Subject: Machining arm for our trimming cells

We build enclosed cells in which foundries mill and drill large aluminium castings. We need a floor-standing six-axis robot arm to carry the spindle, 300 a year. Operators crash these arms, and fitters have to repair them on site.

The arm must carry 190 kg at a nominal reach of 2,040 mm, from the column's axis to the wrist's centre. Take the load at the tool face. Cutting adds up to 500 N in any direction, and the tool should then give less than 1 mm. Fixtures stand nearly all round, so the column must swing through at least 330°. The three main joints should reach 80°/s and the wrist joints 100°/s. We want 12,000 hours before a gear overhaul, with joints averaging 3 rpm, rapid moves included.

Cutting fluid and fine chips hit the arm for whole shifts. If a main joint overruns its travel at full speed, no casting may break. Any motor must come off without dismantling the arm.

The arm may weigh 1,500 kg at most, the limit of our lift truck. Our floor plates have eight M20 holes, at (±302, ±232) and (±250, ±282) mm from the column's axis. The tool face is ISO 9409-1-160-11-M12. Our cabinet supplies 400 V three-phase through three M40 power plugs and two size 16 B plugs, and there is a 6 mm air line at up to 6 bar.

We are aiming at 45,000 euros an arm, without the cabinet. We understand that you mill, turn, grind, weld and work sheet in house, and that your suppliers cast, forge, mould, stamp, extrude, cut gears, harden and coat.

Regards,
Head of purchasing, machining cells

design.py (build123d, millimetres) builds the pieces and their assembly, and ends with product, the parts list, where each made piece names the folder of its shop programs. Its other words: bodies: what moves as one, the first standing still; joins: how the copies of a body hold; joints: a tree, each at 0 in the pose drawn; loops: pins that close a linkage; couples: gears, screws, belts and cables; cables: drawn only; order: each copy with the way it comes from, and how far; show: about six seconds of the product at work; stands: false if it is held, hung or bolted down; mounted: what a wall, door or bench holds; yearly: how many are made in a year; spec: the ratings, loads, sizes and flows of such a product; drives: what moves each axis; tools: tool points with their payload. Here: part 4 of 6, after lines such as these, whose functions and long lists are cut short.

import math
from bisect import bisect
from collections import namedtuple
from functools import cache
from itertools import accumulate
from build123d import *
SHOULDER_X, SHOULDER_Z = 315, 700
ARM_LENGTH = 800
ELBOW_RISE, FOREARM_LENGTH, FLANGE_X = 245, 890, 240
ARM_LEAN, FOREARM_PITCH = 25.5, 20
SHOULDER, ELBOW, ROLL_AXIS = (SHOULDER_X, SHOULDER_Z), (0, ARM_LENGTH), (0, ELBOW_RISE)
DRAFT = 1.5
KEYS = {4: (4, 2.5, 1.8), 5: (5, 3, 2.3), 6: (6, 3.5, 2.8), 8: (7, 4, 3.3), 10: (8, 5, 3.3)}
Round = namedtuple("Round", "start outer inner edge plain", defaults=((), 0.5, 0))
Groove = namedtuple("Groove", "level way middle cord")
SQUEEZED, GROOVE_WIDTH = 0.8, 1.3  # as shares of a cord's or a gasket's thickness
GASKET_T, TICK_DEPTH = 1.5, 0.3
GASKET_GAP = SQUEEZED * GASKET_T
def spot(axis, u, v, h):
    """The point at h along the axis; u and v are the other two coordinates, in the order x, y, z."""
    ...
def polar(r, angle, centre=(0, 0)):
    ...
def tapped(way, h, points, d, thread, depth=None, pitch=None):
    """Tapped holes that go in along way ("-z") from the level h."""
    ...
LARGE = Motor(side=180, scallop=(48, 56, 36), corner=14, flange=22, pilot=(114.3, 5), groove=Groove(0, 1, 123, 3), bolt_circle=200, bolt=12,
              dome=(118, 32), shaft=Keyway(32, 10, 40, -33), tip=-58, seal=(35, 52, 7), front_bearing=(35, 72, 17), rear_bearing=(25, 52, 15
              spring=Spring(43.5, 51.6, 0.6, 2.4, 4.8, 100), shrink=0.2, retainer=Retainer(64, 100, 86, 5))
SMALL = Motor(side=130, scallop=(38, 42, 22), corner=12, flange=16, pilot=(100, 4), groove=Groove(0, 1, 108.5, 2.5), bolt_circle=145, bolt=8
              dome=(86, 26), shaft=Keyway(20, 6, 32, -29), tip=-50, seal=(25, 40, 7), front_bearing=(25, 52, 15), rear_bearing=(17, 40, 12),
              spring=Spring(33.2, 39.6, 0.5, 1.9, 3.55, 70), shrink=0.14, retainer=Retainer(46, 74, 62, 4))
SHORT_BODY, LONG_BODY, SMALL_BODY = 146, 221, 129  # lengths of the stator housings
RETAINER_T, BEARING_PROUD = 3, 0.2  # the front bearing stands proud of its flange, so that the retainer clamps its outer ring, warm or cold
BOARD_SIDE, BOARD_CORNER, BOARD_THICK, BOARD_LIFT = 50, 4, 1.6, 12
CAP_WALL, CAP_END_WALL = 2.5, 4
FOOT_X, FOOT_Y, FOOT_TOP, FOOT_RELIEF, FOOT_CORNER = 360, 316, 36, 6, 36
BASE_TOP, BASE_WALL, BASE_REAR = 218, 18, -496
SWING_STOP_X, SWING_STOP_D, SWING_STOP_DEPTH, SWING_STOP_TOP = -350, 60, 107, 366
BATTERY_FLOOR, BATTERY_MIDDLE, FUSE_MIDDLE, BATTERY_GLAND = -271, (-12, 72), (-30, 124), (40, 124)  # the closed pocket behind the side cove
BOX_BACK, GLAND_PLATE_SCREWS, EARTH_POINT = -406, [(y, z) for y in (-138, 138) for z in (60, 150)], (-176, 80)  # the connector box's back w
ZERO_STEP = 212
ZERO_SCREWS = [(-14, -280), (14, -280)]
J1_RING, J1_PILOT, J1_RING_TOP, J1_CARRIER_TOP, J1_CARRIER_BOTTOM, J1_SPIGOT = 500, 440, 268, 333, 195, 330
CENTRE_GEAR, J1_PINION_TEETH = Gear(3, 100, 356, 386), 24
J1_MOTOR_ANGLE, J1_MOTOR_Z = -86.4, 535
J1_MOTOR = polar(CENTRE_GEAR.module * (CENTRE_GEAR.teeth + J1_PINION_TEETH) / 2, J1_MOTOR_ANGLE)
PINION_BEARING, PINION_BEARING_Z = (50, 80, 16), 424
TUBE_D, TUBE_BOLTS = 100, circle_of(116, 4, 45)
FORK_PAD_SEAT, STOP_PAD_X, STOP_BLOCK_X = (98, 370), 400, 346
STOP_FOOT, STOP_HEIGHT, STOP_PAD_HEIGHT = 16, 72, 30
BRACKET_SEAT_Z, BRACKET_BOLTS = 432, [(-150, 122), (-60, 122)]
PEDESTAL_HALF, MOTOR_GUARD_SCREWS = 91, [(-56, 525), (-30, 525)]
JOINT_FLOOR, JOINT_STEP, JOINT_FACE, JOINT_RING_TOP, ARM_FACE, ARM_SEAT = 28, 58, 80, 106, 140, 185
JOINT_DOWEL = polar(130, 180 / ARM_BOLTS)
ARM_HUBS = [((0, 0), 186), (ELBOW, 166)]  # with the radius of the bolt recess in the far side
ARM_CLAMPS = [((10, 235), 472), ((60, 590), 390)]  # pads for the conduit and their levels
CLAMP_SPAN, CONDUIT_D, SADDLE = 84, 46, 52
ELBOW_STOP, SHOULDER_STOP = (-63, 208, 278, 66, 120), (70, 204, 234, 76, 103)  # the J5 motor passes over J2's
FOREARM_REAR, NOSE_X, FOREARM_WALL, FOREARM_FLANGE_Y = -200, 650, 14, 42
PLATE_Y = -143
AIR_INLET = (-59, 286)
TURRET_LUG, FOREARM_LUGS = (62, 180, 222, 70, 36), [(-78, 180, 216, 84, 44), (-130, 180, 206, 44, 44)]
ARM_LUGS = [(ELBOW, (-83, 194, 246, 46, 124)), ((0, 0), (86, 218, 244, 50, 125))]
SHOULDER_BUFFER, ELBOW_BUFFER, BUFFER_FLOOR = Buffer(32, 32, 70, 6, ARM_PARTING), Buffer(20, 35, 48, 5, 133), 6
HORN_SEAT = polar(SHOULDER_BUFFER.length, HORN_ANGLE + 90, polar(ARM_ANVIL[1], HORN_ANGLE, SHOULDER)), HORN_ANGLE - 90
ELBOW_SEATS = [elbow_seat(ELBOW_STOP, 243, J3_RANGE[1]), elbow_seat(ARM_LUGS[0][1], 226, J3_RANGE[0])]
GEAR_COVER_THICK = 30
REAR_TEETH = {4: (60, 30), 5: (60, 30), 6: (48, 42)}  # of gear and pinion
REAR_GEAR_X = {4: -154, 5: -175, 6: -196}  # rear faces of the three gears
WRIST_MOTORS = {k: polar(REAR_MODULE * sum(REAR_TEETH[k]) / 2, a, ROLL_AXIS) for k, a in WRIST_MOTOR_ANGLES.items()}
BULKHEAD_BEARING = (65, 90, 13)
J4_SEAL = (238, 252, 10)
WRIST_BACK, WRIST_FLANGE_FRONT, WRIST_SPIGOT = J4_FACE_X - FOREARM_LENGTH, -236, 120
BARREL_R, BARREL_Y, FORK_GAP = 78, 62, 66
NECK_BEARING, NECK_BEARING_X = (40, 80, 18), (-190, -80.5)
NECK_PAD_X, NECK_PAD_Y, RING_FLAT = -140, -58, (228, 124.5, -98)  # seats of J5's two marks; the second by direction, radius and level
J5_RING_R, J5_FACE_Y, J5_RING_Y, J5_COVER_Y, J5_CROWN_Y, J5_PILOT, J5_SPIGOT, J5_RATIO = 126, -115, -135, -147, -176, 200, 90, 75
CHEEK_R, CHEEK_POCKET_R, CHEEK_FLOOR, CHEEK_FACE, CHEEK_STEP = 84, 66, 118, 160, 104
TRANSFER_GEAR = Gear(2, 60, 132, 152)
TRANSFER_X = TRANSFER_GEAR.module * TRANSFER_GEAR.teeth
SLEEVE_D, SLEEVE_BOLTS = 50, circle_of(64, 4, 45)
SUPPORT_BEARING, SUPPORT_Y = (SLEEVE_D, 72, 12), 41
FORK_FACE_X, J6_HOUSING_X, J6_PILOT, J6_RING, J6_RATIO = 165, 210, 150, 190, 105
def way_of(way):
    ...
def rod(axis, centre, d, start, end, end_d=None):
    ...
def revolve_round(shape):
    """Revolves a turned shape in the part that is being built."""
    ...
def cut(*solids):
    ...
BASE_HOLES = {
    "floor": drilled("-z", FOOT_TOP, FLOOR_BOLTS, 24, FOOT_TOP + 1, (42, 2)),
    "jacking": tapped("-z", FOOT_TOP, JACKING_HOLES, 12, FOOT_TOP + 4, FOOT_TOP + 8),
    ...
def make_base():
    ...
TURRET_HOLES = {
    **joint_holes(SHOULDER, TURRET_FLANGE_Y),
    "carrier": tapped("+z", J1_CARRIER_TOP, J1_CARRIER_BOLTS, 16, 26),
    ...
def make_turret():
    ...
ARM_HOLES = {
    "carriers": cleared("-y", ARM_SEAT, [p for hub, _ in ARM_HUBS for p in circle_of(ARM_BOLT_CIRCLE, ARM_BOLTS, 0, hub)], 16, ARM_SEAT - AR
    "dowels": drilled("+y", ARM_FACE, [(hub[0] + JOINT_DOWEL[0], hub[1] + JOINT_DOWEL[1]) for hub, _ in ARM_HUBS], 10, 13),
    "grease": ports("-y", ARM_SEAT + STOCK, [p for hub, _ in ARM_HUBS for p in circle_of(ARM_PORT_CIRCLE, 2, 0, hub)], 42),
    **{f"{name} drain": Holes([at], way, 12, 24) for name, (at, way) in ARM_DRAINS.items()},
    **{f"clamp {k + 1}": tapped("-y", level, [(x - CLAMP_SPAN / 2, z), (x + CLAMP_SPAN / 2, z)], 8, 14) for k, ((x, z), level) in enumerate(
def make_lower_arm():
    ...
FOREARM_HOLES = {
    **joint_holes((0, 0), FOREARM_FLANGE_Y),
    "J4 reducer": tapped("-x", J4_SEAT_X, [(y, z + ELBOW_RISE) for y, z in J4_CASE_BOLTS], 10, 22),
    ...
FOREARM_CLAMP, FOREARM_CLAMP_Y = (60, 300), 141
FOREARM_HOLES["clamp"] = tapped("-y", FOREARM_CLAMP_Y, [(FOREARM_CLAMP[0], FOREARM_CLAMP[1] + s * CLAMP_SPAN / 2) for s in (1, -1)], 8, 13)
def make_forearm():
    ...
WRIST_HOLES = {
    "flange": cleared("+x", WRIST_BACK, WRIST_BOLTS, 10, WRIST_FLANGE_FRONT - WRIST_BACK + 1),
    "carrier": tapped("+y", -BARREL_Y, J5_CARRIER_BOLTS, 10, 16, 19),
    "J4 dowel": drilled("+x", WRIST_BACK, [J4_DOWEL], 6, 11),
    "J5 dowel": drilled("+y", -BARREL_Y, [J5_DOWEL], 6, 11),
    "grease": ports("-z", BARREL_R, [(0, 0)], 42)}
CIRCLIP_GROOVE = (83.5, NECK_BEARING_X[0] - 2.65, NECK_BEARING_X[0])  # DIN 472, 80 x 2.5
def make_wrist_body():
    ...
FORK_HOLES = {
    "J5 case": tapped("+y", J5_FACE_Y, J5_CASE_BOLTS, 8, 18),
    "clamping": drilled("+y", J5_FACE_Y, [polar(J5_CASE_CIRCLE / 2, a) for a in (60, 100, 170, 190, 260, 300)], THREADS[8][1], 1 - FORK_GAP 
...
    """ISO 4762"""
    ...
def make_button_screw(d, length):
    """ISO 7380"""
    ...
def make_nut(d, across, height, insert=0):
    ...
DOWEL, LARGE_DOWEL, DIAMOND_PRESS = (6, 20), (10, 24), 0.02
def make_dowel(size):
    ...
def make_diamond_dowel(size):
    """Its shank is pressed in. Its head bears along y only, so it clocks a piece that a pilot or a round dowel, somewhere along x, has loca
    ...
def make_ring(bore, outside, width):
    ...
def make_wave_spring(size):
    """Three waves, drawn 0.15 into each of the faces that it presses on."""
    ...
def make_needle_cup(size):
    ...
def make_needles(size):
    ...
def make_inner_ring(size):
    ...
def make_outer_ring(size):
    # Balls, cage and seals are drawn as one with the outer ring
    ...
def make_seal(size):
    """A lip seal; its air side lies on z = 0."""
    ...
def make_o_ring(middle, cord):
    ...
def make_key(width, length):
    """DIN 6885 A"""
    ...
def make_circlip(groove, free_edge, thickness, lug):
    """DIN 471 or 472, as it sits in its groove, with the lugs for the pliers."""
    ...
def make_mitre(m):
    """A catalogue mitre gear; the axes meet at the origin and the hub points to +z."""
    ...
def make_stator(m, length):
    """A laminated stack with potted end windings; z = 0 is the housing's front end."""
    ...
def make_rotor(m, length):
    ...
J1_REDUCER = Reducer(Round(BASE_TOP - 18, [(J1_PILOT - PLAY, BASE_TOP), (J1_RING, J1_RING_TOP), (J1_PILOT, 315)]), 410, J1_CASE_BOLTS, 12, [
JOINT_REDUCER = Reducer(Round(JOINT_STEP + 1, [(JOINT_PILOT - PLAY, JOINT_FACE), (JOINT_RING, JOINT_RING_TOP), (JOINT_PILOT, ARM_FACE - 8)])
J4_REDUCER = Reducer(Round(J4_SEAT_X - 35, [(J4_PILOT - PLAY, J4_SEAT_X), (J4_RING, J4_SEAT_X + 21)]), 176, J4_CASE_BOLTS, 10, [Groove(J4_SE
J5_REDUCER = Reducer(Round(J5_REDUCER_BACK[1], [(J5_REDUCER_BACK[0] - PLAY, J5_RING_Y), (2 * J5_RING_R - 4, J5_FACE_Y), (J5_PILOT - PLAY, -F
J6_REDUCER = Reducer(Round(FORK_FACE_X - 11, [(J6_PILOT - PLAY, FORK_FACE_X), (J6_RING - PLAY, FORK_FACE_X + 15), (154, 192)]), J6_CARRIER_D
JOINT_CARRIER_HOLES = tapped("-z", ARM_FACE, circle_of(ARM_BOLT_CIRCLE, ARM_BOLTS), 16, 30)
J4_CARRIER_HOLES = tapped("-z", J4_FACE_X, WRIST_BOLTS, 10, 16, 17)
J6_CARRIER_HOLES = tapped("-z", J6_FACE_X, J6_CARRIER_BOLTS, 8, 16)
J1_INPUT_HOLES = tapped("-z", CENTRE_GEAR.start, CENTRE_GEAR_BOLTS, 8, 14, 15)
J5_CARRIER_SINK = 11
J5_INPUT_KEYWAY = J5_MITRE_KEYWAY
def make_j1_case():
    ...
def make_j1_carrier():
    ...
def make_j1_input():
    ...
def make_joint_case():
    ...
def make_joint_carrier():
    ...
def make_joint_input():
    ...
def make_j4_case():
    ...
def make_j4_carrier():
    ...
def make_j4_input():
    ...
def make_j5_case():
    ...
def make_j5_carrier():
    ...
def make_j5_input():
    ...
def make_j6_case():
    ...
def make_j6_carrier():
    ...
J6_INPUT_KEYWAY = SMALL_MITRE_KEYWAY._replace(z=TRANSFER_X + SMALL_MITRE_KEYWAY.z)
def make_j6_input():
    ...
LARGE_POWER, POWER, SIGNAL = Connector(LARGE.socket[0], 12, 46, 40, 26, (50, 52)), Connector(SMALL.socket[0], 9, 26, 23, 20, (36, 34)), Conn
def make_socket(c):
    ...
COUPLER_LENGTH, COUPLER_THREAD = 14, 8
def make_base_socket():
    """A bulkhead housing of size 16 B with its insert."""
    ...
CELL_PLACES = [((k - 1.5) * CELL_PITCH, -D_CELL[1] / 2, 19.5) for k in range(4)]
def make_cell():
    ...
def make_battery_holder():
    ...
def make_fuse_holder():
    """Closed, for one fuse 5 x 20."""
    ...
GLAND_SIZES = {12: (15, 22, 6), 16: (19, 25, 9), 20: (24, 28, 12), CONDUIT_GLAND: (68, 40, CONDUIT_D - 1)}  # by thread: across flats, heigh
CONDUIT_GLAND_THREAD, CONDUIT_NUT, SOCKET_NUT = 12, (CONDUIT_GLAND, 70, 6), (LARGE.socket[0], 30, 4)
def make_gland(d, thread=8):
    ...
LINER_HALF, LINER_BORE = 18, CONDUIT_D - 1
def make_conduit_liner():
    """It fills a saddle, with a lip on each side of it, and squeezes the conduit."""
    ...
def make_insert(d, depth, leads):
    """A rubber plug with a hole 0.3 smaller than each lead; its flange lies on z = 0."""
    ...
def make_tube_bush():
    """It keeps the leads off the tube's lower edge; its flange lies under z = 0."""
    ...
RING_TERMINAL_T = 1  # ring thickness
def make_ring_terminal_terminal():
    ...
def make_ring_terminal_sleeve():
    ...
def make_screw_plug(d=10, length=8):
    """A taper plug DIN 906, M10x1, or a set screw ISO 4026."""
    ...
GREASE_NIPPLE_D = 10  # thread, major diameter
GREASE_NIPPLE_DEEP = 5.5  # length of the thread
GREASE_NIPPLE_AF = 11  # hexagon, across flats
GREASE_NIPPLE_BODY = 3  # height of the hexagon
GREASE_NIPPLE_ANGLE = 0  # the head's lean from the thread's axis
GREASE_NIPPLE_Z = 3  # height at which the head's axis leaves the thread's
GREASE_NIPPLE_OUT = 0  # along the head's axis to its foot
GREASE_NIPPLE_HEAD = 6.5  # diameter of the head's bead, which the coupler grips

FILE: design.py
def make_grease_nipple_nipple():
    lean = math.radians(GREASE_NIPPLE_ANGLE)
    along = (math.sin(lean), 0, math.cos(lean))
    with BuildPart() as nipple:
        Cylinder(GREASE_NIPPLE_D / 2, GREASE_NIPPLE_DEEP, align=(Align.CENTER, Align.CENTER, Align.MAX))
        chamfer(nipple.edges().group_by(Axis.Z)[0], 0.6)
        with BuildSketch():
            RegularPolygon(GREASE_NIPPLE_AF / 2, 6, major_radius=False, rotation=30)  # a flat faces +x
        extrude(amount=GREASE_NIPPLE_BODY)
        with BuildSketch(Plane(origin=(0, 0, GREASE_NIPPLE_Z), x_dir=(along[2], 0, -along[0]), z_dir=(0, -1, 0))):  # half the head
            f = GREASE_NIPPLE_OUT
            Polygon((0, 0), (3, 0), (3, f), (2.45, f + 1.4), (2.45, f + 2.8), (GREASE_NIPPLE_HEAD / 2, f + 3.8), (GREASE_NIPPLE_HEAD / 2, f + 4.9), (1.6, f + 7.5), (0, f + 7.5), align=None)
        revolve(axis=Axis((0, 0, GREASE_NIPPLE_Z), along))
        with Locations(Plane(origin=(0, 0, GREASE_NIPPLE_Z), x_dir=(along[2], 0, -along[0]), z_dir=along).offset(GREASE_NIPPLE_OUT + 7.5)):
            Cylinder(1, 1, mode=Mode.SUBTRACT)
            with Locations((0, 0, -0.9)):
                Sphere(0.9)  # the ball that closes it
        with Locations((0, 0, -GREASE_NIPPLE_DEEP)):
            Cylinder(1.25, GREASE_NIPPLE_DEEP + GREASE_NIPPLE_Z, align=(Align.CENTER, Align.CENTER, Align.MIN), mode=Mode.SUBTRACT)
    return nipple.part


UNION_ENDS, AIR_VALVE_INLET = (-22, 18), (0, 18, 75)


def make_air_union():
    return turned(UNION_ENDS[0], ((13, -10), (16, 0), (21, 5), (13, UNION_ENDS[1])), ((6, UNION_ENDS[1]),))


def make_air_valve():
    with BuildPart() as valve:
        revolve_round(Round(-10, [(16, 0), (24, 10), (32, 52), (26, 66), (20, 84)], [(8, 79), (0, 84)], 1))
        add(rod("y", AIR_VALVE_INLET[::2], 12, 6, AIR_VALVE_INLET[1]))
        cut(rod("y", AIR_VALVE_INLET[::2], 6, 0, AIR_VALVE_INLET[1]))
    return valve.part



BASE = Rot(0, 0, -90)
ARM = BASE * Pos(SHOULDER_X, 0, SHOULDER_Z) * Rot(0, -ARM_LEAN, 0)
FORE = ARM * Pos(0, 0, ARM_LENGTH) * Rot(0, ARM_LEAN - FOREARM_PITCH, 0)
WRIST = FORE * Pos(FOREARM_LENGTH, 0, ELBOW_RISE)


def facing(way, at=(0, 0, 0), x=None):
    """A frame whose z points that way; its x lies along x, or along y if z does."""
    return Plane(at, x_dir=way_of(x or ("+y" if way[1] == "x" else "+x")), z_dir=way_of(way)).location


def lift(z):
    return Pos(0, 0, z)


def point(frame, at=(0, 0, 0)):
    return [round(v, 4) for v in (frame * Pos(at)).position]


def direction(frame, way="+z"):
    return [round(v, 6) for v in (frame * Pos(way_of(way).normalized())).position - frame.position]


FLIP = Rot(180, 0, 0)
J2_AXIS, J3_AXIS = BASE * facing("+y", (SHOULDER_X, 0, SHOULDER_Z)), FORE * facing("+y")
JOINT_CASES, JOINT_CARRIERS = [J2_AXIS, J3_AXIS], [ARM * facing("+y", spot("y", *hub, 0)) for hub, _ in ARM_HUBS]
J4_AXIS, NECK_AXIS, J5_AXIS = FORE * facing("+x", (0, *ROLL_AXIS)), WRIST * facing("+x"), WRIST * facing("+y")
J6_AXIS = NECK_AXIS

# Gears stand with a tooth in the other's gap
J5_INPUT = J5_AXIS * Rot(0, 0, 180 / LARGE_MITRE.teeth)
SLEEVES = [J5_AXIS, J5_AXIS * Pos(TRANSFER_X, 0, 0)]
TRANSFER_LAG = (180 / SMALL_MITRE.teeth - 180 / TRANSFER_GEAR.teeth) % (360 / TRANSFER_GEAR.teeth)
CROSS_SHAFTS = [SLEEVES[0] * Rot(0, 0, 180 / SMALL_MITRE.teeth), SLEEVES[1] * Rot(0, 0, -TRANSFER_LAG)]
J6_INPUT = J6_AXIS * Rot(0, 0, 180 / SMALL_MITRE.teeth + TRANSFER_LAG)

# A motor: its size and length, its mounting face, its shaft as it is turned, and the ways its two plugs point
Servo = namedtuple("Servo", "size length at shaft plugs")


def servo(size, length, at, plugs, wheel=None, teeth=0):
    towards = (at.inverse() * wheel).position if wheel else None
    return Servo(size, length, at, at * Rot(0, 0, math.degrees(math.atan2(towards.Y, towards.X)) + 180 / teeth) if wheel else at, plugs)


SERVOS = {1: servo(LARGE, SHORT_BODY, BASE * Pos(*J1_MOTOR, J1_MOTOR_Z), (-90, -90), BASE, J1_PINION_TEETH),
          2: servo(LARGE, LONG_BODY, J2_AXIS * FLIP, (0, 40)),
          3: servo(LARGE, SHORT_BODY, J3_AXIS * FLIP, (-90, -90)),
          **{k: servo(SMALL, SMALL_BODY, FORE * facing("-x", (WRIST_MOTOR_X, *at), "+z" if k == 6 else "-z"), plugs, J4_AXIS, REAR_TEETH[k][1])
             for (k, at), plugs in zip(WRIST_MOTORS.items(), ((90, 90), (0, -40), (90, 90)))}}
MAIN_SERVOS, WRIST_SERVOS, ALL_SERVOS = [SERVOS[k] for k in (1, 2, 3)], [SERVOS[k] for k in (4, 5, 6)], list(SERVOS.values())


def front(s):
    return s.at * lift(s.size.flange)


def back(s):
    return front(s) * lift(s.length)


def rear(s):
    return back(s) * lift(s.size.rear)


def cap(s):
    return rear(s) * lift(GASKET_GAP)


def squeezed(frame):
    """Where a gasket lies that is drawn at its free thickness on the frame's face."""
    return frame * lift((GASKET_GAP - GASKET_T) / 2)


def power_socket(s):
    return back(s) * facing("-x", (-s.size.side / 2, 0, s.size.socket[1]), "-z") * Rot(0, 0, s.plugs[0])


def magnet_holder(s):
    return rear(s) * lift(-SHAFT_RECESS)


def socket_seat(s):
    return cap(s) * Pos(signal_socket_at(s.size)) * Rot(0, 1, 0) * facing("-x", x="-z")


def signal_socket(s):
    return socket_seat(s) * Rot(0, 0, s.plugs[1])


SIDE_SEAT, PANEL_SEAT, CHEEK_SEAT = BASE * facing("-y", (0, -FOOT_Y, 0)), BASE * facing("-x", (BASE_REAR, 0, 0), "-y"), J5_AXIS * lift(CHEEK_FACE)
SIDE_COVER_AT, PANEL_AT, CHEEK_COVER_AT = (seat * lift(GASKET_GAP) for seat in (SIDE_SEAT, PANEL_SEAT, CHEEK_SEAT))
BATTERY_AT, FUSE_AT, BATTERY_GLAND_AT = (BASE * facing("-y", spot("y", *at, BATTERY_FLOOR)) for at in (BATTERY_MIDDLE, FUSE_MIDDLE, BATTERY_GLAND))
GLAND_PLATE_AT = BASE * facing("-x", (BOX_BACK, 0, 0), "-y")
GLANDS_AT = {name: GLAND_PLATE_AT * Pos(y, z) * FLIP for name, (_, y, z) in GLANDS.items()}
EARTH_AT, EARTH_WASHER = BASE * facing("-x", (BOX_BACK, *EARTH_POINT), "+z"), (6.4, 11, 0.7)
EARTHS_AT = [EARTH_AT, *(rear(s) * Pos(*MOTOR_EARTH) * Rot(0, 0, 205) for s in ALL_SERVOS)]
MAIN_SOCKETS_AT = [PANEL_AT * Pos(*at, PANEL_SHEET.t) for at in MAIN_SOCKETS]
AIR_UNION_AT = PANEL_AT * Pos(*AIR_UNION, PANEL_SHEET.t)
BASE_SOCKETS_AT = [PANEL_AT * Pos(*at, PANEL_SHEET.t) for at in BASE_SOCKETS]
ZERO_PLATE_AT = BASE * Pos(0, ZERO_SCREWS[0][1], ZERO_STEP + ZERO_PLATE_SHEET.t) * FLIP
BRACKET_AT = BASE * Pos(0, BRACKET_BOLTS[0][1], BRACKET_SEAT_Z)
MOTOR_GUARD_AT = BASE * facing("-y", spot("y", *MOTOR_GUARD_CORNER, J1_MOTOR[1] - PEDESTAL_HALF)) * Rot(0, 0, MOTOR_GUARD_SLOPE)
STOP_BLOCK_AT, STOP_PAD_AT = (BASE * facing("+x", (x, 0, 0)) for x in (STOP_BLOCK_X, STOP_PAD_X))
SHOULDER_BUFFER_AT, *ELBOW_BUFFERS_AT = (frame * facing(spot("y", *polar(1, angle), 0), spot("y", *at, b.y), "+y")
                                         for frame, (at, angle), b in ((BASE, HORN_SEAT, SHOULDER_BUFFER), *((FORE, seat, ELBOW_BUFFER) for seat in ELBOW_SEATS)))
CLAMPS_AT = [*(ARM * facing("+y", spot("y", *at, level + SADDLE), "+z") for at, level in ARM_CLAMPS), FORE * facing("+y", spot("y", *FOREARM_CLAMP, FOREARM_CLAMP_Y + SADDLE))]
STOP_RUBBERS_AT = [ARM * Pos(0, ARM_SEAT, ARM_LENGTH) * Rot(0, -angle, 0) * Pos((r0 + r1) / 2, 0, side * width / 2) * Rot(side * DRAFT, 0, 0) * Pos(0, -50, 0) * Rot(90 - 90 * side, 0, 0)
                   for side, (angle, r0, r1, width, _) in ((1, ELBOW_STOP), (-1, ARM_LUGS[0][1]))]
SIDE_PLATE_AT, TOP_GUARD_AT = FORE * facing("-y", (0, PLATE_Y, 0)), FORE * lift(GUARD_TOP)
TOOL_BRACKET_AT = TOP_GUARD_AT * Pos(TOOL_BRACKET_SCREWS[0][0], 0, TOP_GUARD_SHEET.t) * Rot(0, 0, -90)
TOOL_SOCKET_AT = TOOL_BRACKET_AT * facing("-y", (0, TOOL_BRACKET_FOOT - TOOL_BRACKET_SHEET.t, TOOL_BRACKET_RISE / 2))
SIGNAL_SOCKETS_AT = [*(signal_socket(s) for s in ALL_SERVOS), TOOL_SOCKET_AT]
COUPLER_CAP_AT = TOOL_SOCKET_AT * lift(-COUPLER_LENGTH) * FLIP
# In the caps a flat of the nut lies under the roof, and the socket is turned into it
PANEL_NUTS_AT = [*(socket_seat(s) * lift(-CAP_END_WALL) * FLIP * Rot(0, 0, 30) for s in ALL_SERVOS), TOOL_SOCKET_AT * lift(-TOOL_BRACKET_SHEET.t) * FLIP, AIR_UNION_AT * lift(-PANEL_SHEET.t) * FLIP]
CONDUIT_NUT_AT = BASE * facing("-y", spot("y", *BRACKET_WINDOW, BRACKET_BOLTS[0][1] - BRACKET_FOOT))
CONDUIT_GLAND_AT = CONDUIT_NUT_AT * FLIP * lift(BRACKET_SHEET.t)
AIR_VALVE_AT = SIDE_PLATE_AT * Pos(*AIR_INLET, SIDE_PLATE_SHEET.t)
# Each axis has a line on both of its links, so no reducer's clocking changes it. The marks are glued on while the robot stands in its mastering fixture;
# the lines of J1 and of the tool flange are engraved in the pieces. Those of J2 meet at 24 degrees forward, and those of J5 at 48 degrees down
ZERO_MARKS_AT = [
    *(frame * Pos(spot("y", *hub, y)) * Rot(0, -angle, 0) * Pos(r, 0, 0) * Rot(0, 0, DRAFT) * facing("+x", (0, JOINT_FACE - y - 9, 0), "+z")
      for frame, hub, (angle, _, r, _, y) in ((BASE, SHOULDER, TURRET_LUG), (FORE, (0, 0), FOREARM_LUGS[0]))),
    *(ARM * Pos(spot("y", *hub, y)) * Rot(0, -angle, 0) * facing("-y", ((r0 + r1) / 2, 0, 0), "+z") for hub, (angle, r0, r1, _, y) in ARM_LUGS),
    WRIST * facing("+x", (WRIST_FLANGE_FRONT, 0, -109)), FORE * facing("+x", (NOSE_X, 0, ELBOW_RISE - 134)),
    WRIST * facing("-y", (NECK_PAD_X, NECK_PAD_Y, 0), "+z"), WRIST * Rot(0, -RING_FLAT[0], 0) * facing("+x", (*RING_FLAT[1:], 0), "+z"), WRIST * facing("+x", (J6_HOUSING_X, J6_MARK_Y, 0), "+z")]
PINION_WASHER, BOARD_SPACER, GEAR_SPACER = (8.4, 26, 6), (3.2, 6, BOARD_LIFT), (15.1, 20, TRANSFER_GEAR.start - SLEEVE_END)
SUPPORT_SEAL = (*SUPPORT_BEARING[:2], 8)


def mouths(frame, holes, grip=0):
    """Frames that look out of each hole, grip above its mouth."""
    return [frame * Plane(Vector(p) - way_of(holes.way) * grip, z_dir=-way_of(holes.way)).location for p in holes.places]


def dowel_seats(frame, holes, size, radial, head=1):
    """Frames of dowels that stand half in these holes, with x toward what locates the piece; head = -1 puts the head into the hole."""
    out = -way_of(holes.way) * head
    return [frame * Plane(Vector(p) - out * size[1] / 2, x_dir=way_of(radial), z_dir=out).location for p in holes.places]


DOWELS_AT = [*dowel_seats(FORE, FOREARM_HOLES["dowels"], DOWEL, "+y"), *dowel_seats(WRIST, WRIST_HOLES["J4 dowel"], DOWEL, "+y"), *dowel_seats(WRIST, WRIST_HOLES["J5 dowel"], DOWEL, "+x", -1),
             *dowel_seats(J6_AXIS, TOOL_HOLES["carrier's dowel"], DOWEL, "+x")]
LARGE_DOWELS_AT = dowel_seats(ARM, ARM_HOLES["dowels"], LARGE_DOWEL, spot("y", *JOINT_DOWEL, 0))


# ---- Screws: thread, length, where their heads bear, and whether the head is a button.
# Cap screws are of class 12.9 and go in with thread-locking compound; machined faces without an O-ring or gasket get flange sealant. Neither is drawn

Screws = namedtuple("Screws", "d length seats button")


def into(frames, holes, grip, length, button=False):
    return Screws(holes.d, length, [at for frame in (frames if isinstance(frames, list) else [frames]) for at in mouths(frame, holes, grip)], button)


def motor_screws(size, servos, front_tie, rear_tie, brake, cap_screw):
    m, fronts, backs = servos[0].size, [front(s) for s in servos], [back(s) for s in servos]
    holes = brake_housing_holes(m)
    return {f"{size} front tie": into(fronts, housing_holes(m, 0)["front"], 8, front_tie), f"{size} rear tie": into(backs, housing_holes(m, 0)["rear"], m.rear - holes["ties"].sink[1], rear_tie),
            f"{size} cap screw": into(backs, holes["cap"], GASKET_GAP + m.rim, cap_screw), f"{size} dome screw": into(backs, holes["dome"], GASKET_GAP + m.rim, 16),
            f"{size} earth screw": into(backs, holes["earth"], EARTH_WASHER[2] + RING_TERMINAL_T, 10), f"{size} retainer screw": into([s.at for s in servos], retainer_holes(m), BEARING_PROUD + RETAINER_T, 12),
            f"{size} brake screw": into(backs, holes["brake"], m.brake[1], brake), f"{size} board screw": into(backs, holes["board"], BOARD_LIFT + BOARD_THICK, 20)}


SCREWS = {
    "J1 case screw": into(BASE, BASE_HOLES["reducer"], J1_RING_TOP - BASE_TOP, 70),
    "J1 carrier screw": into(BASE, TURRET_HOLES["carrier"], J1_CARRIER_TOP - J1_CARRIER_BOTTOM, 160),
    "Centre gear screw": into(BASE, J1_INPUT_HOLES, CENTRE_GEAR.end - CENTRE_GEAR.start - CENTRE_GEAR_HOLES.sink[1], 30),
    "Tube screw": into(BASE, TURRET_HOLES["tube"], 8, 16),
    "J1 pinion screw": into(SERVOS[1].shaft, shaft_holes(LARGE, 0)["end"], LARGE.tip - J1_PINION_SCREW_Z, 60),
    "J1 motor screw": into(BASE, TURRET_HOLES["J1 motor"], LARGE.flange, 40),
    "J2 motor screw": into(BASE, TURRET_HOLES["motor"], LARGE.flange, 40),
    "J3 motor screw": into(FORE, FOREARM_HOLES["motor"], LARGE.flange, 40),
    "J2 case screw": into(BASE, TURRET_HOLES["reducer"], JOINT_RING_TOP - JOINT_FACE, 50),
    "J3 case screw": into(FORE, FOREARM_HOLES["reducer"], JOINT_RING_TOP - JOINT_FACE, 50),
    "J2 carrier screw": into(JOINT_CARRIERS[0], JOINT_CARRIER_HOLES, ARM_SEAT - ARM_FACE, 70),
    "J3 carrier screw": into(JOINT_CARRIERS[1], JOINT_CARRIER_HOLES, ARM_SEAT - ARM_FACE, 70),
    "J4 case screw": into(FORE, FOREARM_HOLES["J4 reducer"], 21, 40),
    "J4 carrier screw": into(J4_AXIS, J4_CARRIER_HOLES, WRIST_FLANGE_FRONT - WRIST_BACK, 40),
    "J5 carrier screw": into(WRIST, WRIST_HOLES["carrier"], -BARREL_Y - J5_REDUCER_BACK[1] - J5_CARRIER_SINK, 100),
    "J5 case screw": into(WRIST, FORK_HOLES["J5 case"], J5_FACE_Y - J5_COVER_Y, 45),
    "J6 case screw": into(WRIST, FORK_HOLES["J6 case"], 15, 30),
    "J6 housing screw": into(WRIST, FORK_HOLES["J6 housing"], J6_SCALLOP_X - FORK_FACE_X, 30),
    "J6 carrier screw": into(J6_AXIS, J6_CARRIER_HOLES, TOOL_SCREW_X - J6_FACE_X, 35),
    "Sleeve screw": into(WRIST, FORK_HOLES["sleeves"], SLEEVE_END - CHEEK_FLOOR, 16),
    "Cheek cover screw": into(WRIST, FORK_HOLES["cheek cover"], GASKET_GAP + CHEEK_COVER_SHEET.t, 12),

    "Gear cover screw": into(FORE, FOREARM_HOLES["gear cover"], GEAR_COVER_THICK - 9, 35),
    "Wrist motor screw": into(FORE, GEAR_COVER_HOLES["motors"], SMALL.flange, 30),
    "Wrist pinion screw": into([s.shaft for s in WRIST_SERVOS], shaft_holes(SMALL, 0)["end"], SMALL.tip - PINION_WASHER_Z + PINION_WASHER[2], 20),
    **motor_screws("Large", MAIN_SERVOS, 20, 75, 55, 20), **motor_screws("Small", WRIST_SERVOS, 20, 60, 45, 16),
    "Side cover screw": into(BASE, BASE_HOLES["side cover"], GASKET_GAP + SIDE_COVER_SHEET.t, 16, True),
    "Panel screw": into(BASE, BASE_HOLES["panel"], GASKET_GAP + PANEL_SHEET.t, 16, True),
    "Holder screw": into(BASE, BASE_HOLES["battery"], 3, 10),
    "Gland plate screw": into(BASE, BASE_HOLES["gland plate"], GLAND_PLATE_SHEET.t, 12),
    "Earth screw": into(BASE, BASE_HOLES["earth"], EARTH_WASHER[2] + 1, 10),
    "Base socket screw": into(BASE_SOCKETS_AT, tapped("-z", 0, BASE_SOCKET_SCREWS, 4, PANEL_SHEET.t), 4, 8),
    "Zero plate screw": into(BASE, BASE_HOLES["zero plate"], ZERO_PLATE_SHEET.t, 10),
    "Bracket screw": into(BASE, TURRET_HOLES["bracket"], BRACKET_SHEET.t, 16),
    "Motor guard screw": into(BASE, TURRET_HOLES["motor guard"], MOTOR_GUARD_SHEET.t, 12),
    "Stop block screw": into(BASE, TURRET_HOLES["stop block"], STOP_FOOT - STOP_BLOCK_HOLES.sink[1], 20),
    "Stop pad screw": into(BASE, TURRET_HOLES["stop pad"], STOP_PAD_HEIGHT - STOP_PAD_HOLES.sink[1], 30),
    "Shoulder buffer screw": into(BASE, TURRET_HOLES["buffer"], BUFFER_FLOOR, 16),
    "Lower clamp screw": into(ARM, ARM_HOLES["clamp 1"], CLAMP_T, 12),
    "Upper clamp screw": into(ARM, ARM_HOLES["clamp 2"], CLAMP_T, 12),
    "Forearm clamp screw": into(FORE, FOREARM_HOLES["clamp"], CLAMP_T, 12),
    "Side plate screw": into(FORE, FOREARM_HOLES["plate"], SIDE_PLATE_SHEET.t, 10, True),
    "Near guard screw": into(FORE, FOREARM_HOLES["near guard"], TOP_GUARD_SHEET.t, 12),
    "Far guard screw": into(FORE, FOREARM_HOLES["far guard"], TOP_GUARD_SHEET.t, 12),
    "Tool bracket screw": into(TOP_GUARD_AT, tapped("-z", 0, TOOL_BRACKET_SCREWS, 5, 5), TOP_GUARD_SHEET.t + TOOL_BRACKET_SHEET.t, 12),
    "Elbow buffer screw": Screws(ELBOW_BUFFER.screw, 16, [at * lift(BUFFER_FLOOR) for at in ELBOW_BUFFERS_AT], False),
    "Mark screw": into(WRIST, J6_MARK_HOLES, ZERO_MARK_SHEET.t, 8, True),
    # These only blank the threads for the mastering fixture, a hose clamp and optional stops
    "Tail screw": into(WRIST, FORK_TAIL_HOLES, 0, 10),
    "Datum screw": into(BASE, BASE_HOLES["datum"], 0, 12, True),
    "Boss screw": into(BASE, TURRET_HOLES["boss"], 0, 10),
    "Lug screw": into(FORE, FOREARM_HOLES["lug"], 0, 16)}
FORK_SCREW, FORK_SCREW_AT = (FORK_SIDE_HOLE.d, 12), mouths(WRIST, FORK_SIDE_HOLE, -2)[0]


def screws(name):
    s = SCREWS[name]
    return [at * (make_button_screw if s.button else make_cap_screw)(s.d, s.length) for at in s.seats]


# ---- Ball bearings (number, size, places), keys (keyway, shafts), lip seals (size, places), O-rings (groove, places) and taper plugs (places)

BEARINGS = {
    "Large front": (6207, LARGE.front_bearing, [s.at * lift(bearing_level(LARGE)) for s in MAIN_SERVOS]),
    "Large rear": (6205, LARGE.rear_bearing, [back(s) * lift(LARGE.pocket) for s in MAIN_SERVOS]),
    "Small front": (6205, SMALL.front_bearing, [s.at * lift(bearing_level(SMALL)) for s in WRIST_SERVOS]),
    "Small rear": (6203, SMALL.rear_bearing, [back(s) * lift(SMALL.pocket) for s in WRIST_SERVOS]),
    "Pinion": (6010, PINION_BEARING, [SERVOS[1].at * lift(J1_PINION_SEAT)]),
    "Bulkhead": (6913, BULKHEAD_BEARING, [J4_AXIS * lift(BULKHEAD_BEARING_X)]),
    "Middle": (6908, MIDDLE_BEARING, [J4_AXIS * lift(REAR_GEAR_X[4])]),
    "J6 gear": (6905, INNER_BEARING, [J4_AXIS * lift(x) for x in (REAR_GEAR_X[5], FOREARM_REAR - INNER_BEARING[2])]),
    "Neck": (6208, NECK_BEARING, [NECK_AXIS * lift(x) for x in NECK_BEARING_X]),
    "Quill": (6902, QUILL_BEARING, [NECK_AXIS * lift(QUILL_BEARING_X)]),
    "Sleeve": (6202, SLEEVE_BEARING, [at * lift(y) for at in SLEEVES for y in (SLEEVE_START, SLEEVE_END - SLEEVE_BEARING[2])]),
    "Support": (6910, SUPPORT_BEARING, [J5_AXIS * lift(SUPPORT_Y)])}
KEYED = {
    "Large drive": [(LARGE.shaft, s.shaft) for s in MAIN_SERVOS], "Large brake": [(brake_keyway(LARGE, s.length), s.shaft) for s in MAIN_SERVOS],
    "Small drive": [(SMALL.shaft, s.shaft) for s in WRIST_SERVOS], "Small brake": [(brake_keyway(SMALL, s.length), s.shaft) for s in WRIST_SERVOS],
    "Large stator": [(stator_keyway(LARGE, s.length), front(s)) for s in MAIN_SERVOS], "Small stator": [(stator_keyway(SMALL, s.length), front(s)) for s in WRIST_SERVOS],
    **{f"J{k} {end}": [(keyway, J4_AXIS)] for k, q in QUILLS.items() for end, keyway in zip(("rear", "front"), q.keyways)},
    "Large mitre": [(J5_MITRE_KEYWAY, NECK_AXIS), (J5_INPUT_KEYWAY, J5_INPUT)],
    "Small mitre": [(J6_MITRE_KEYWAY, NECK_AXIS), *((SMALL_MITRE_KEYWAY, at) for at in CROSS_SHAFTS), (J6_INPUT_KEYWAY, J6_INPUT)],
    "Transfer": [(TRANSFER_KEYWAY, at) for at in CROSS_SHAFTS]}
SEALS = {
    "Large motor": (LARGE.seal, [s.at * lift(1 - LARGE.pilot[1] + LARGE.seal[2]) * FLIP for s in MAIN_SERVOS]),
    "Small motor": (SMALL.seal, [s.at * lift(1 - SMALL.pilot[1] + SMALL.seal[2]) * FLIP for s in WRIST_SERVOS]),
    "J4": (J4_SEAL, [J4_AXIS * lift(NOSE_X) * FLIP]), "J5": (SUPPORT_SEAL, [J5_AXIS * lift(BARREL_Y) * FLIP]), "J6": (J6_SEAL, [J6_AXIS * lift(J6_HOUSING_X) * FLIP])}


def round_seat_ring(d, cord, z):
    """An O-ring in a groove that starts at z on a round seat, given like one in a face."""
    return Groove(z + (GROOVE_WIDTH - SQUEEZED) * cord / 2, 1, d - SQUEEZED * cord, cord)


O_RINGS = {
    **{f"{name} {part}": (groove, places) for name, reducer, places in (("J1", J1_REDUCER, [BASE]), ("Joint", JOINT_REDUCER, JOINT_CASES), ("J4", J4_REDUCER, [J4_AXIS]), ("J5", J5_REDUCER, [J5_AXIS]), ("J6", J6_REDUCER, [J6_AXIS]))
       for part, groove in zip(("case", "carrier"), reducer.grooves)},
    "Large motor": (LARGE.groove, [s.at for s in MAIN_SERVOS]), "Small motor": (SMALL.groove, [s.at for s in WRIST_SERVOS]), "J5 cover": (J5_COVER_GROOVE, [J5_AXIS]),
    "Tube": (round_seat_ring(TUBE_D, TUBE_CORD, 0), [BASE * lift(z) for z in TUBE_RINGS]), "Sleeve": (round_seat_ring(SLEEVE_D, SLEEVE_CORD, SLEEVE_RING), SLEEVES)}
# Each grease room has an inlet and an outlet; the J4 reducer comes sealed and filled
PLUGS = {name: [at for holes in groups for at in mouths(frame, holes, -0.5)] for name, frame, *groups in (
    ("Turret", BASE, TURRET_HOLES["seat ports"], TURRET_HOLES["grease outlet"]), ("Arm", ARM, ARM_HOLES["grease"]._replace(places=ARM_HOLES["grease"].places[1::2])),
    ("Forearm", FORE, FOREARM_HOLES["seat ports"], FOREARM_HOLES["bulkhead"]), ("Gear cover", FORE, GEAR_COVER_HOLES["grease"]),
    ("Wrist", WRIST, WRIST_HOLES["grease"]), ("Fork", WRIST, *FORK_PORTS), ("J5 cover", J5_AXIS, J5_COVER_HOLES["plug"]))}
PLUGS["Fork"][2] *= lift(-3)  # J6's port opens in a slanted face, so its plug goes in until the whole thread bears
NIPPLES_AT = [*mouths(ARM, ARM_HOLES["grease"])[::2], *mouths(BASE, TURRET_HOLES["grease inlet"])]
NOSE_BEARING_AT = NECK_AXIS * lift(NOSE_BEARING_X)
LARGE_SHIM, SMALL_SHIM = (LARGE_MITRE.bore + SHRINK, 45, SHIM), (SMALL_MITRE.bore + SHRINK, 18, SHIM)
LARGE_MITRES_AT = [NECK_AXIS * FLIP, J5_INPUT * FLIP]
SMALL_MITRES_AT = [NECK_AXIS * FLIP, *CROSS_SHAFTS, J6_INPUT * lift(TRANSFER_X)]
SMALL_CLIPS_AT = [NECK_AXIS * lift(J6_CLIP_X), *(at * lift(TRANSFER_GEAR.end) for at in CROSS_SHAFTS)]


def inner_rings(name):
    return [at * make_inner_ring(BEARINGS[name][1]) for at in BEARINGS[name][2]]


def outer_rings(name):
    return [at * make_outer_ring(BEARINGS[name][1]) for at in BEARINGS[name][2]]


def key_seat(keyway, shaft):
    return shaft * facing("+x", (keyway.shaft / 2 - KEYS[keyway.width][1], 0, keyway.z), "+z")


def keys(name):
    return [key_seat(keyway, shaft) * make_key(keyway.width, keyway.length) for keyway, shaft in KEYED[name]]


def seals(name):
    return [at * make_seal(SEALS[name][0]) for at in SEALS[name][1]]


def o_rings(name):
    g, places = O_RINGS[name]
    return [at * lift(g.level + g.way * SQUEEZED * g.cord / 2) * make_o_ring(g.middle, g.cord) for at in places]


def plugs(name):
    return [at * make_screw_plug() for at in PLUGS[name]]


def glands(d):
    return [at * make_gland(d) for name, at in GLANDS_AT.items() if GLANDS[name][0] == d]


def motor_springs(m, servos):
    return [back(s) * lift(m.pocket + m.rear_bearing[2]) * make_wave_spring(m.spring) for s in servos]


# ---- The harness's way


def station(body, frame, at, way):
    """A place that a cable passes, and its direction there."""
    return body, Vector(point(frame, at)), Vector(direction(frame, way))


def bundle(stations, across, laid):
    """The stations with an x that starts as across. Over the first spans, so many as laid, the leads are laid half a turn round each other; after those they run side by side."""
    planes = []
    for k, ((body, at, way), (_, _, before)) in enumerate(zip(stations, [stations[0], *stations])):
        across = across - (before + way) * (across.dot(way) / (1 + before.dot(way)))
        across = across.rotate(Axis((0, 0, 0), way), 180 / laid * (0 < k <= laid))
        planes.append((body, Plane(at, x_dir=across, z_dir=way)))
    return planes


def on(body, frame, *rows):
    return [station(body, frame, row[:3], row[3:]) for row in rows]


# The harness runs from the base's sockets through its glands, up through J1, in the conduit along the lower arm, and over the forearm's back
# It lies in a free loop under the dome, so that each lead has about 1.2 m between its gland and the tube's insert: 185 degrees of J1 twist it by 160 a metre at most
BASE_LOOP = on("base", BASE, (-210, 55, 95, 1, 0.55, -0.05), (-70, 160, 78, 1, 0.62, -0.08), (90, 205, 65, 1, 0, 0), (198, 102, 62, 0, -1, 0), (105, 0, 68, -1, 0, 0.1), (0, 0, 180, 0, 0, 1))
TRUNK = [*BASE_LOOP, *on("turret", BASE, (0, 0, CABLE_TUBE.outer[-1][1], 0, 0, 1))]
INLET = [station("turret", CONDUIT_GLAND_AT, (0, 0, -27), "+z")]
# 875 of conduit lie free between the clamps on either side of the elbow
ELBOW_LOOP = [*on("lower arm", ARM, (127, 390, 732, 1, -0.4, 0.8)), *on("forearm", FORE, (313, 274, 46, 0.85, -1, 1), (338, 201, 156, -0.2, -0.45, 1), (261, 165, 266, -1, -0.1, 0.65))]
CONDUIT = [*(station("turret", CONDUIT_GLAND_AT, (0, 0, z), "+z") for z in (0, GLAND_SIZES[CONDUIT_GLAND][1])),
           *on("lower arm", ARM, (-130, 540, -60, 1, 0.2, 0.6)), *(station("lower arm", at, (0, 0, -SADDLE / 2), "+x") for at in CLAMPS_AT[:2]),
           *ELBOW_LOOP, *(station("forearm", CLAMPS_AT[2], (x, 0, -SADDLE / 2), "-x") for x in (LINER_HALF, -6))]
OVER = [station("forearm", CLAMPS_AT[2], (-LINER_HALF, 0, -SADDLE / 2), "-x"), *on("forearm", FORE, (-75, 155, 348, -1, -0.35, 0.9), (-160, 78, 408, -0.8, -0.9, 0.2))]
HARNESS = bundle(TRUNK + INLET + CONDUIT + OVER, Vector(0, 0, 1).cross(TRUNK[0][2]), len(BASE_LOOP) - 2)
# Each lead: its size, its place in the bundle, and its way from there to its plug
POWER_LEADS = {
    1: (12, (-25, 14), on("turret", BASE, (-110, -60, 640, -0.3, -0.5, 1))),
    2: (12, (-25, -12), on("turret", BASE, (70, -40, 600, 0.6, -0.2, 1), (138, -140, 686, 0.4, -1, 0.25))),
    3: (12, (-13, 0), on("forearm", FORE, (-250, -70, 392, -0.1, -1, -0.1), (-254, -156, 315, 0, -0.1, -1), (-205, -180, 180, 0.6, -0.2, -1))),
    4: (9, (-5, 12), on("forearm", FORE, (-330, 22, 392, -1, -0.2, 0))),
    5: (9, (7, 11), on("forearm", FORE, (-270, 66, 398, -1, 0.1, -0.1))),
    6: (9, (-5, -12), on("forearm", FORE, (-272, -70, 378, -0.1, -1, -0.1), (-280, -153, 305, 0, -0.1, -1), (-305, -135, 170, -0.4, 0.3, -1)))}
SIGNAL_LEADS = {
    1: (6, (25, 14), on("turret", BASE, (-80, -40, 690, -0.3, -0.3, 1))),
    2: (6, (25, -12), on("turret", BASE, (80, -30, 560, 0.8, -0.3, 0.8), (135, -160, 640, 0.2, -1, 0.2))),
    3: (6, (6, -14), on("forearm", FORE, (-238, -70, 394, -0.1, -1, -0.1), (-240, -158, 320, 0, -0.2, -1), (-190, -215, 165, 0.6, -0.5, -1))),
    4: (6, (15, 3), on("forearm", FORE, (-390, 4, 380, -1, -0.1, 0))),
    5: (6, (14, -7), on("forearm", FORE, (-340, 34, 382, -1, 0, 0))),
    6: (6, (5, -4), on("forearm", FORE, (-284, -70, 374, -0.1, -1, -0.1), (-293, -151, 305, -0.1, -0.1, -1), (-345, -122, 165, -0.6, 0.3, -1))),
    7: (6, (2, 3), on("forearm", FORE, (-175, 10, 394, 0.5, -1, -0.1), (-70, 10, 392, 1, 0.3, 0.1), (0, 25, 406, 1, 0, 0), (124, 20, 407, 1, -0.1, 0), (300, -20, 400, 1, 0, 0), (520, -66, 392, 1, -0.3, 0), (562, -84, 424, 0.1, 0, 1)))}
# The leads are gripped at the base's glands, at the top of the J1 tube and at the conduit's end, so each length between two grips takes the twist of its own axes
AIR_PLACE = (-14, 11)
TUBE_LEADS = [(6, AIR_PLACE), *((d, place) for leads in (POWER_LEADS, SIGNAL_LEADS) for d, place, _ in leads.values())]
CONDUIT_LEADS = [(6, AIR_PLACE), *((d, place) for leads in (POWER_LEADS, SIGNAL_LEADS) for k, (d, place, _) in leads.items() if k > 2)]
TUBE_INSERT_AT = HARNESS[len(TRUNK) - 1][1].location
CONDUIT_INSERT_AT = HARNESS[len(TRUNK + INLET + CONDUIT)][1].location


if __name__ == "__main__":
    assembly = Compound(children=[
        BASE * make_base(),  # Base-1
        SIDE_COVER_AT * make_side_cover(),  # Side cover-1
        squeezed(SIDE_SEAT) * make_side_gasket(),  # Side gasket-1
        BATTERY_AT * make_battery_holder(),  # Battery holder-1
        *[BATTERY_AT * facing("+y", at) * make_cell() for at in CELL_PLACES],  # Cell
        FUSE_AT * make_fuse_holder(),  # Fuse holder-1
        BATTERY_GLAND_AT * make_gland(12),  # Battery gland-1
        GLAND_PLATE_AT * make_gland_plate(),  # Gland plate-1
        *glands(20),  # Large gland
        *glands(16),  # Medium gland
        *glands(12),  # Small gland
        *[at * make_ring(*EARTH_WASHER) for at in EARTHS_AT],  # Earth washer
        *[at * lift(EARTH_WASHER[2]) * make_ring_terminal_terminal() for at in EARTHS_AT],  # Earth terminal
        *[at * lift(EARTH_WASHER[2]) * make_ring_terminal_sleeve() for at in EARTHS_AT],  # Earth sleeve
        PANEL_AT * make_connector_panel(),  # Connector panel-1
        squeezed(PANEL_SEAT) * make_panel_gasket(),  # Panel gasket-1
        AIR_UNION_AT * make_air_union(),  # Air union-1
        *[at * make_base_socket() for at in BASE_SOCKETS_AT],  # Base socket
        *[at * make_socket(LARGE_POWER) for at in MAIN_SOCKETS_AT],  # Main socket
        *[at * lift(-PANEL_SHEET.t) * FLIP * make_nut(*SOCKET_NUT) for at in MAIN_SOCKETS_AT],  # Socket nut
        ZERO_PLATE_AT * make_zero_plate(),  # Zero plate-1
        BASE * Pos(SWING_STOP_X, 0, 0) * make_swing_stop(),  # Swing stop-1
        *screws("Side cover screw"),  # Side cover screw
        *screws("Holder screw"),  # Holder screw
        *screws("Gland plate screw"),  # Gland plate screw
        *screws("Earth screw"),  # Earth screw
        *screws("Panel screw"),  # Panel screw
        *screws("Base socket screw"),  # Base socket screw
        *screws("Zero plate screw"),  # Zero plate screw
        *screws("Datum screw"),  # Datum screw

        BASE * make_j1_case(),  # J1 reducer case-1
        BASE * make_j1_carrier(),  # J1 reducer carrier-1
        BASE * make_j1_input(),  # J1 reducer input-1
        *o_rings("J1 case"),  # J1 case O-ring
        *o_rings("J1 carrier"),  # J1 carrier O-ring
        BASE * make_centre_gear(),  # Centre gear-1
        BASE * make_turret(),  # Turret-1
        BASE * make_cable_tube(),  # Cable tube-1
        *o_rings("Tube"),  # Tube O-ring
        TUBE_INSERT_AT * make_insert(CABLE_TUBE.inner[0][0] + 0.6, 24, TUBE_LEADS),  # Tube insert-1
        BASE * lift(CABLE_TUBE.start) * make_tube_bush(),  # Tube bush-1
        SERVOS[1].shaft * make_j1_pinion(),  # J1 pinion-1
        *inner_rings("Pinion"),  # Pinion bearing inner
        *outer_rings("Pinion"),  # Pinion bearing outer
        SERVOS[1].shaft * lift(J1_PINION_CLIP_Z) * make_circlip(47, 56, 2, 6.9),  # Pinion circlip-1
        *plugs("Turret"),  # Turret plug
        BRACKET_AT * make_cable_bracket(),  # Cable bracket-1
        CONDUIT_GLAND_AT * make_gland(CONDUIT_GLAND, CONDUIT_GLAND_THREAD),  # Conduit gland-1

        CONDUIT_NUT_AT * make_nut(*CONDUIT_NUT),  # Conduit nut-1
        MOTOR_GUARD_AT * make_motor_guard(),  # Motor guard-1
        STOP_BLOCK_AT * make_stop_block(),  # Stop block-1
        STOP_PAD_AT * make_stop_pad(),  # Stop pad-1
        SHOULDER_BUFFER_AT * make_shoulder_buffer(),  # Shoulder buffer-1
        *screws("Shoulder buffer screw"),  # Shoulder buffer screw
        *screws("J1 case screw"),  # J1 case screw
        *screws("J1 carrier screw"),  # J1 carrier screw
        *screws("Centre gear screw"),  # Centre gear screw
        *screws("Tube screw"),  # Tube screw
        *screws("J1 pinion screw"),  # J1 pinion screw
        *screws("J1 motor screw"),  # J1 motor screw
        *screws("Bracket screw"),  # Bracket screw
        *screws("Motor guard screw"),  # Motor guard screw
        *screws("Stop block screw"),  # Stop block screw
        *screws("Stop pad screw"),  # Stop pad screw
        *screws("Boss screw"),  # Boss screw

        *[at * make_joint_case() for at in JOINT_CASES],  # Joint reducer case
        *[at * make_joint_carrier() for at in JOINT_CARRIERS],  # Joint reducer carrier
        *[at * make_joint_input() for at in JOINT_CASES],  # Joint reducer input
        *o_rings("Joint case"),  # Joint case O-ring
        *o_rings("Joint carrier"),  # Joint carrier O-ring
        ARM * make_lower_arm(),  # Lower arm-1
        *[at * make_diamond_dowel(LARGE_DOWEL) for at in LARGE_DOWELS_AT],  # Large dowel
        *[at * make_stop_rubber() for at in STOP_RUBBERS_AT],  # Stop rubber
        *[at * make_zero_mark() for at in ZERO_MARKS_AT],  # Zero mark
        *[at * make_grease_nipple_nipple() for at in NIPPLES_AT],  # Grease nipple
        *plugs("Arm"),  # Arm plug
        *[at * make_conduit_clamp() for at in CLAMPS_AT],  # Conduit clamp
        *[at * make_conduit_liner() for at in CLAMPS_AT],  # Conduit liner
        CONDUIT_INSERT_AT * make_insert(CONDUIT_D, 12, CONDUIT_LEADS),  # Conduit insert-1
        *screws("J2 case screw"),  # J2 case screw
        *screws("J2 carrier screw"),  # J2 carrier screw
        *screws("J2 motor screw"),  # J2 motor screw
        *screws("J3 case screw"),  # J3 case screw
        *screws("J3 carrier screw"),  # J3 carrier screw
        *screws("J3 motor screw"),  # J3 motor screw
        *screws("Lower clamp screw"),  # Lower clamp screw
        *screws("Upper clamp screw"),  # Upper clamp screw
        *screws("Forearm clamp screw"),  # Forearm clamp screw

        FORE * make_forearm(),  # Forearm-1
        FORE * make_gear_cover(),  # Gear cover-1
        *plugs("Forearm"),  # Forearm plug
        *plugs("Gear cover"),  # Gear cover plug
        DOWELS_AT[0] * make_dowel(DOWEL),  # Dowel-1
        *[at * make_diamond_dowel(DOWEL) for at in DOWELS_AT[1:]],  # Diamond dowel
        SIDE_PLATE_AT * make_side_plate(),  # Side plate-1
        AIR_VALVE_AT * make_air_valve(),  # Air valve-1
        TOP_GUARD_AT * make_top_guard(),  # Top guard-1
        TOOL_BRACKET_AT * make_tool_bracket(),  # Tool bracket-1
        *[TOP_GUARD_AT * Pos(*at) * FLIP * make_nut(5, 8, 4.7, 1.5) for at in TOOL_BRACKET_SCREWS],  # Nut
        *[at * make_elbow_buffer() for at in ELBOW_BUFFERS_AT],  # Elbow buffer
        *screws("Elbow buffer screw"),  # Elbow buffer screw
        *screws("Gear cover screw"),  # Gear cover screw
        *screws("Side plate screw"),  # Side plate screw
        *screws("Near guard screw"),  # Near guard screw
        *screws("Far guard screw"),  # Far guard screw
        *screws("Tool bracket screw"),  # Tool bracket screw
        *screws("Lug screw"),  # Lug screw

        SERVOS[4].shaft * make_j4_pinion(),  # J4 pinion-1
        J4_AXIS * make_j4_gear(),  # J4 gear-1
        J4_AXIS * make_j4_drive_shaft(),  # J4 drive shaft-1
        *keys("J4 rear"),  # J4 rear key
        *keys("J4 front"),  # J4 front key
        SERVOS[5].shaft * make_j5_pinion(),  # J5 pinion-1
        J4_AXIS * make_j5_gear(),  # J5 gear-1
        J4_AXIS * make_j5_drive_shaft(),  # J5 drive shaft-1
        *keys("J5 rear"),  # J5 rear key
        *keys("J5 front"),  # J5 front key
        SERVOS[6].shaft * make_j6_pinion(),  # J6 pinion-1
        J4_AXIS * make_j6_gear(),  # J6 gear-1
        J4_AXIS * make_j6_drive_shaft(),  # J6 drive shaft-1
        *keys("J6 rear"),  # J6 rear key
        *keys("J6 front"),  # J6 front key
        *[J4_AXIS * lift(x) * make_needles(GUIDE_BEARING) for x in GUIDE_BEARING_X],  # Guide bearing inner
        *[J4_AXIS * lift(x) * make_needle_cup(GUIDE_BEARING) for x in GUIDE_BEARING_X],  # Guide bearing outer
        J4_AXIS * lift(GEAR_SHIM_X) * make_ring(*GEAR_SHIM),  # Gear shim-1
        *[s.shaft * lift(PINION_WASHER_Z) * FLIP * make_ring(*PINION_WASHER) for s in WRIST_SERVOS],  # Pinion washer
        *inner_rings("Bulkhead"),  # Bulkhead bearing inner
        *outer_rings("Bulkhead"),  # Bulkhead bearing outer
        *inner_rings("Middle"),  # Middle bearing inner
        *outer_rings("Middle"),  # Middle bearing outer
        *inner_rings("J6 gear"),  # J6 gear bearing inner
        *outer_rings("J6 gear"),  # J6 gear bearing outer
        *screws("Wrist pinion screw"),  # Wrist pinion screw
        *screws("Wrist motor screw"),  # Wrist motor screw

        J4_AXIS * make_j4_case(),  # J4 reducer case-1
        J4_AXIS * make_j4_carrier(),  # J4 reducer carrier-1
        J4_AXIS * make_j4_input(),  # J4 reducer input-1
        *o_rings("J4 case"),  # J4 case O-ring
        *o_rings("J4 carrier"),  # J4 carrier O-ring
        *seals("J4"),  # J4 seal
        WRIST * make_wrist_body(),  # Wrist body-1
        *plugs("Wrist"),  # Wrist plug
        NECK_AXIS * make_j5_mitre_shaft(),  # J5 mitre shaft-1
        NECK_AXIS * make_j6_mitre_shaft(),  # J6 mitre shaft-1
        *[at * make_mitre(LARGE_MITRE) for at in LARGE_MITRES_AT],  # Large mitre
        *[at * make_mitre(SMALL_MITRE) for at in SMALL_MITRES_AT],  # Small mitre
        *[at * lift(LARGE_MITRE.back) * make_ring(*LARGE_SHIM) for at in LARGE_MITRES_AT],  # Large shim
        *[at * lift(SMALL_MITRE.back) * make_ring(*SMALL_SHIM) for at in SMALL_MITRES_AT],  # Small shim
        *keys("Large mitre"),  # Large mitre key
        *keys("Small mitre"),  # Small mitre key
        NECK_AXIS * lift(NECK_BEARING_X[0] - 2.5) * make_circlip(CIRCLIP_GROOVE[0], 71, 2.5, 8.5),  # Neck circlip-1
        NECK_AXIS * make_quill_spacer(),  # Quill spacer-1
        NECK_AXIS * lift(QUILL_CLIP_X - 1.2) * make_circlip(QUILL_GROOVE[0], 24.4, 1.2, 4.8),  # Quill circlip-1
        *[at * make_circlip(14.3, 19, 1, 3.6) for at in SMALL_CLIPS_AT],  # Small circlip
        *inner_rings("Neck"),  # Neck bearing inner
        *outer_rings("Neck"),  # Neck bearing outer
        *inner_rings("Quill"),  # Quill bearing inner
        *outer_rings("Quill"),  # Quill bearing outer
        NOSE_BEARING_AT * make_needles(NOSE_BEARING),  # Nose bearing inner-1
        NOSE_BEARING_AT * make_needle_cup(NOSE_BEARING),  # Nose bearing outer-1
        *inner_rings("Support"),  # Support bearing inner
        *outer_rings("Support"),  # Support bearing outer
        *seals("J5"),  # J5 seal
        *screws("J4 case screw"),  # J4 case screw
        *screws("J4 carrier screw"),  # J4 carrier screw

        WRIST * make_fork(),  # Fork-1
        *plugs("Fork"),  # Fork plug
        FORK_SCREW_AT * make_screw_plug(*FORK_SCREW),  # Fork screw-1
        *screws("Tail screw"),  # Tail screw
        J5_AXIS * make_j5_case(),  # J5 reducer case-1
        J5_AXIS * make_j5_carrier(),  # J5 reducer carrier-1
        J5_INPUT * make_j5_input(),  # J5 reducer input-1
        *o_rings("J5 case"),  # J5 case O-ring
        *o_rings("J5 carrier"),  # J5 carrier O-ring
        J5_AXIS * make_j5_cover(),  # J5 cover-1
        *o_rings("J5 cover"),  # J5 cover O-ring
        *plugs("J5 cover"),  # J5 cover plug
        *[at * make_bearing_sleeve() for at in SLEEVES],  # Bearing sleeve
        *o_rings("Sleeve"),  # Sleeve O-ring
        *[at * make_cross_shaft() for at in CROSS_SHAFTS],  # Cross shaft
        *[at * make_transfer_gear() for at in CROSS_SHAFTS],  # Transfer gear
        *[at * lift(SLEEVE_END) * make_ring(*GEAR_SPACER) for at in CROSS_SHAFTS],  # Gear spacer
        *keys("Transfer"),  # Transfer key
        *inner_rings("Sleeve"),  # Sleeve bearing inner
        *outer_rings("Sleeve"),  # Sleeve bearing outer
        CHEEK_COVER_AT * make_cheek_cover(),  # Cheek cover-1
        squeezed(CHEEK_SEAT) * make_cheek_gasket(),  # Cheek gasket-1
        *screws("J5 carrier screw"),  # J5 carrier screw
        *screws("J5 case screw"),  # J5 case screw
        *screws("Sleeve screw"),  # Sleeve screw
        *screws("Cheek cover screw"),  # Cheek cover screw

        J6_AXIS * make_j6_case(),  # J6 reducer case-1
        J6_AXIS * make_j6_carrier(),  # J6 reducer carrier-1
        J6_INPUT * make_j6_input(),  # J6 reducer input-1
        *o_rings("J6 case"),  # J6 case O-ring
        WRIST * make_j6_housing(),  # J6 housing-1
        *seals("J6"),  # J6 seal
        J6_AXIS * make_tool_flange(),  # Tool flange-1
        *screws("J6 case screw"),  # J6 case screw
        *screws("J6 housing screw"),  # J6 housing screw
        *screws("Mark screw"),  # Mark screw
        *screws("J6 carrier screw"),  # J6 carrier screw

        *[SERVOS[k].shaft * make_short_motor_shaft() for k in (1, 3)],  # Short motor shaft
        *[front(SERVOS[k]) * make_short_housing() for k in (1, 3)],  # Short housing
        *[front(SERVOS[k]) * make_stator(LARGE, SHORT_BODY) for k in (1, 3)],  # Short stator
        *[front(SERVOS[k]) * make_rotor(LARGE, SHORT_BODY) for k in (1, 3)],  # Short rotor
        SERVOS[2].shaft * make_long_motor_shaft(),  # Long motor shaft-1
        front(SERVOS[2]) * make_long_housing(),  # Long housing-1
        front(SERVOS[2]) * make_stator(LARGE, LONG_BODY),  # Long stator-1
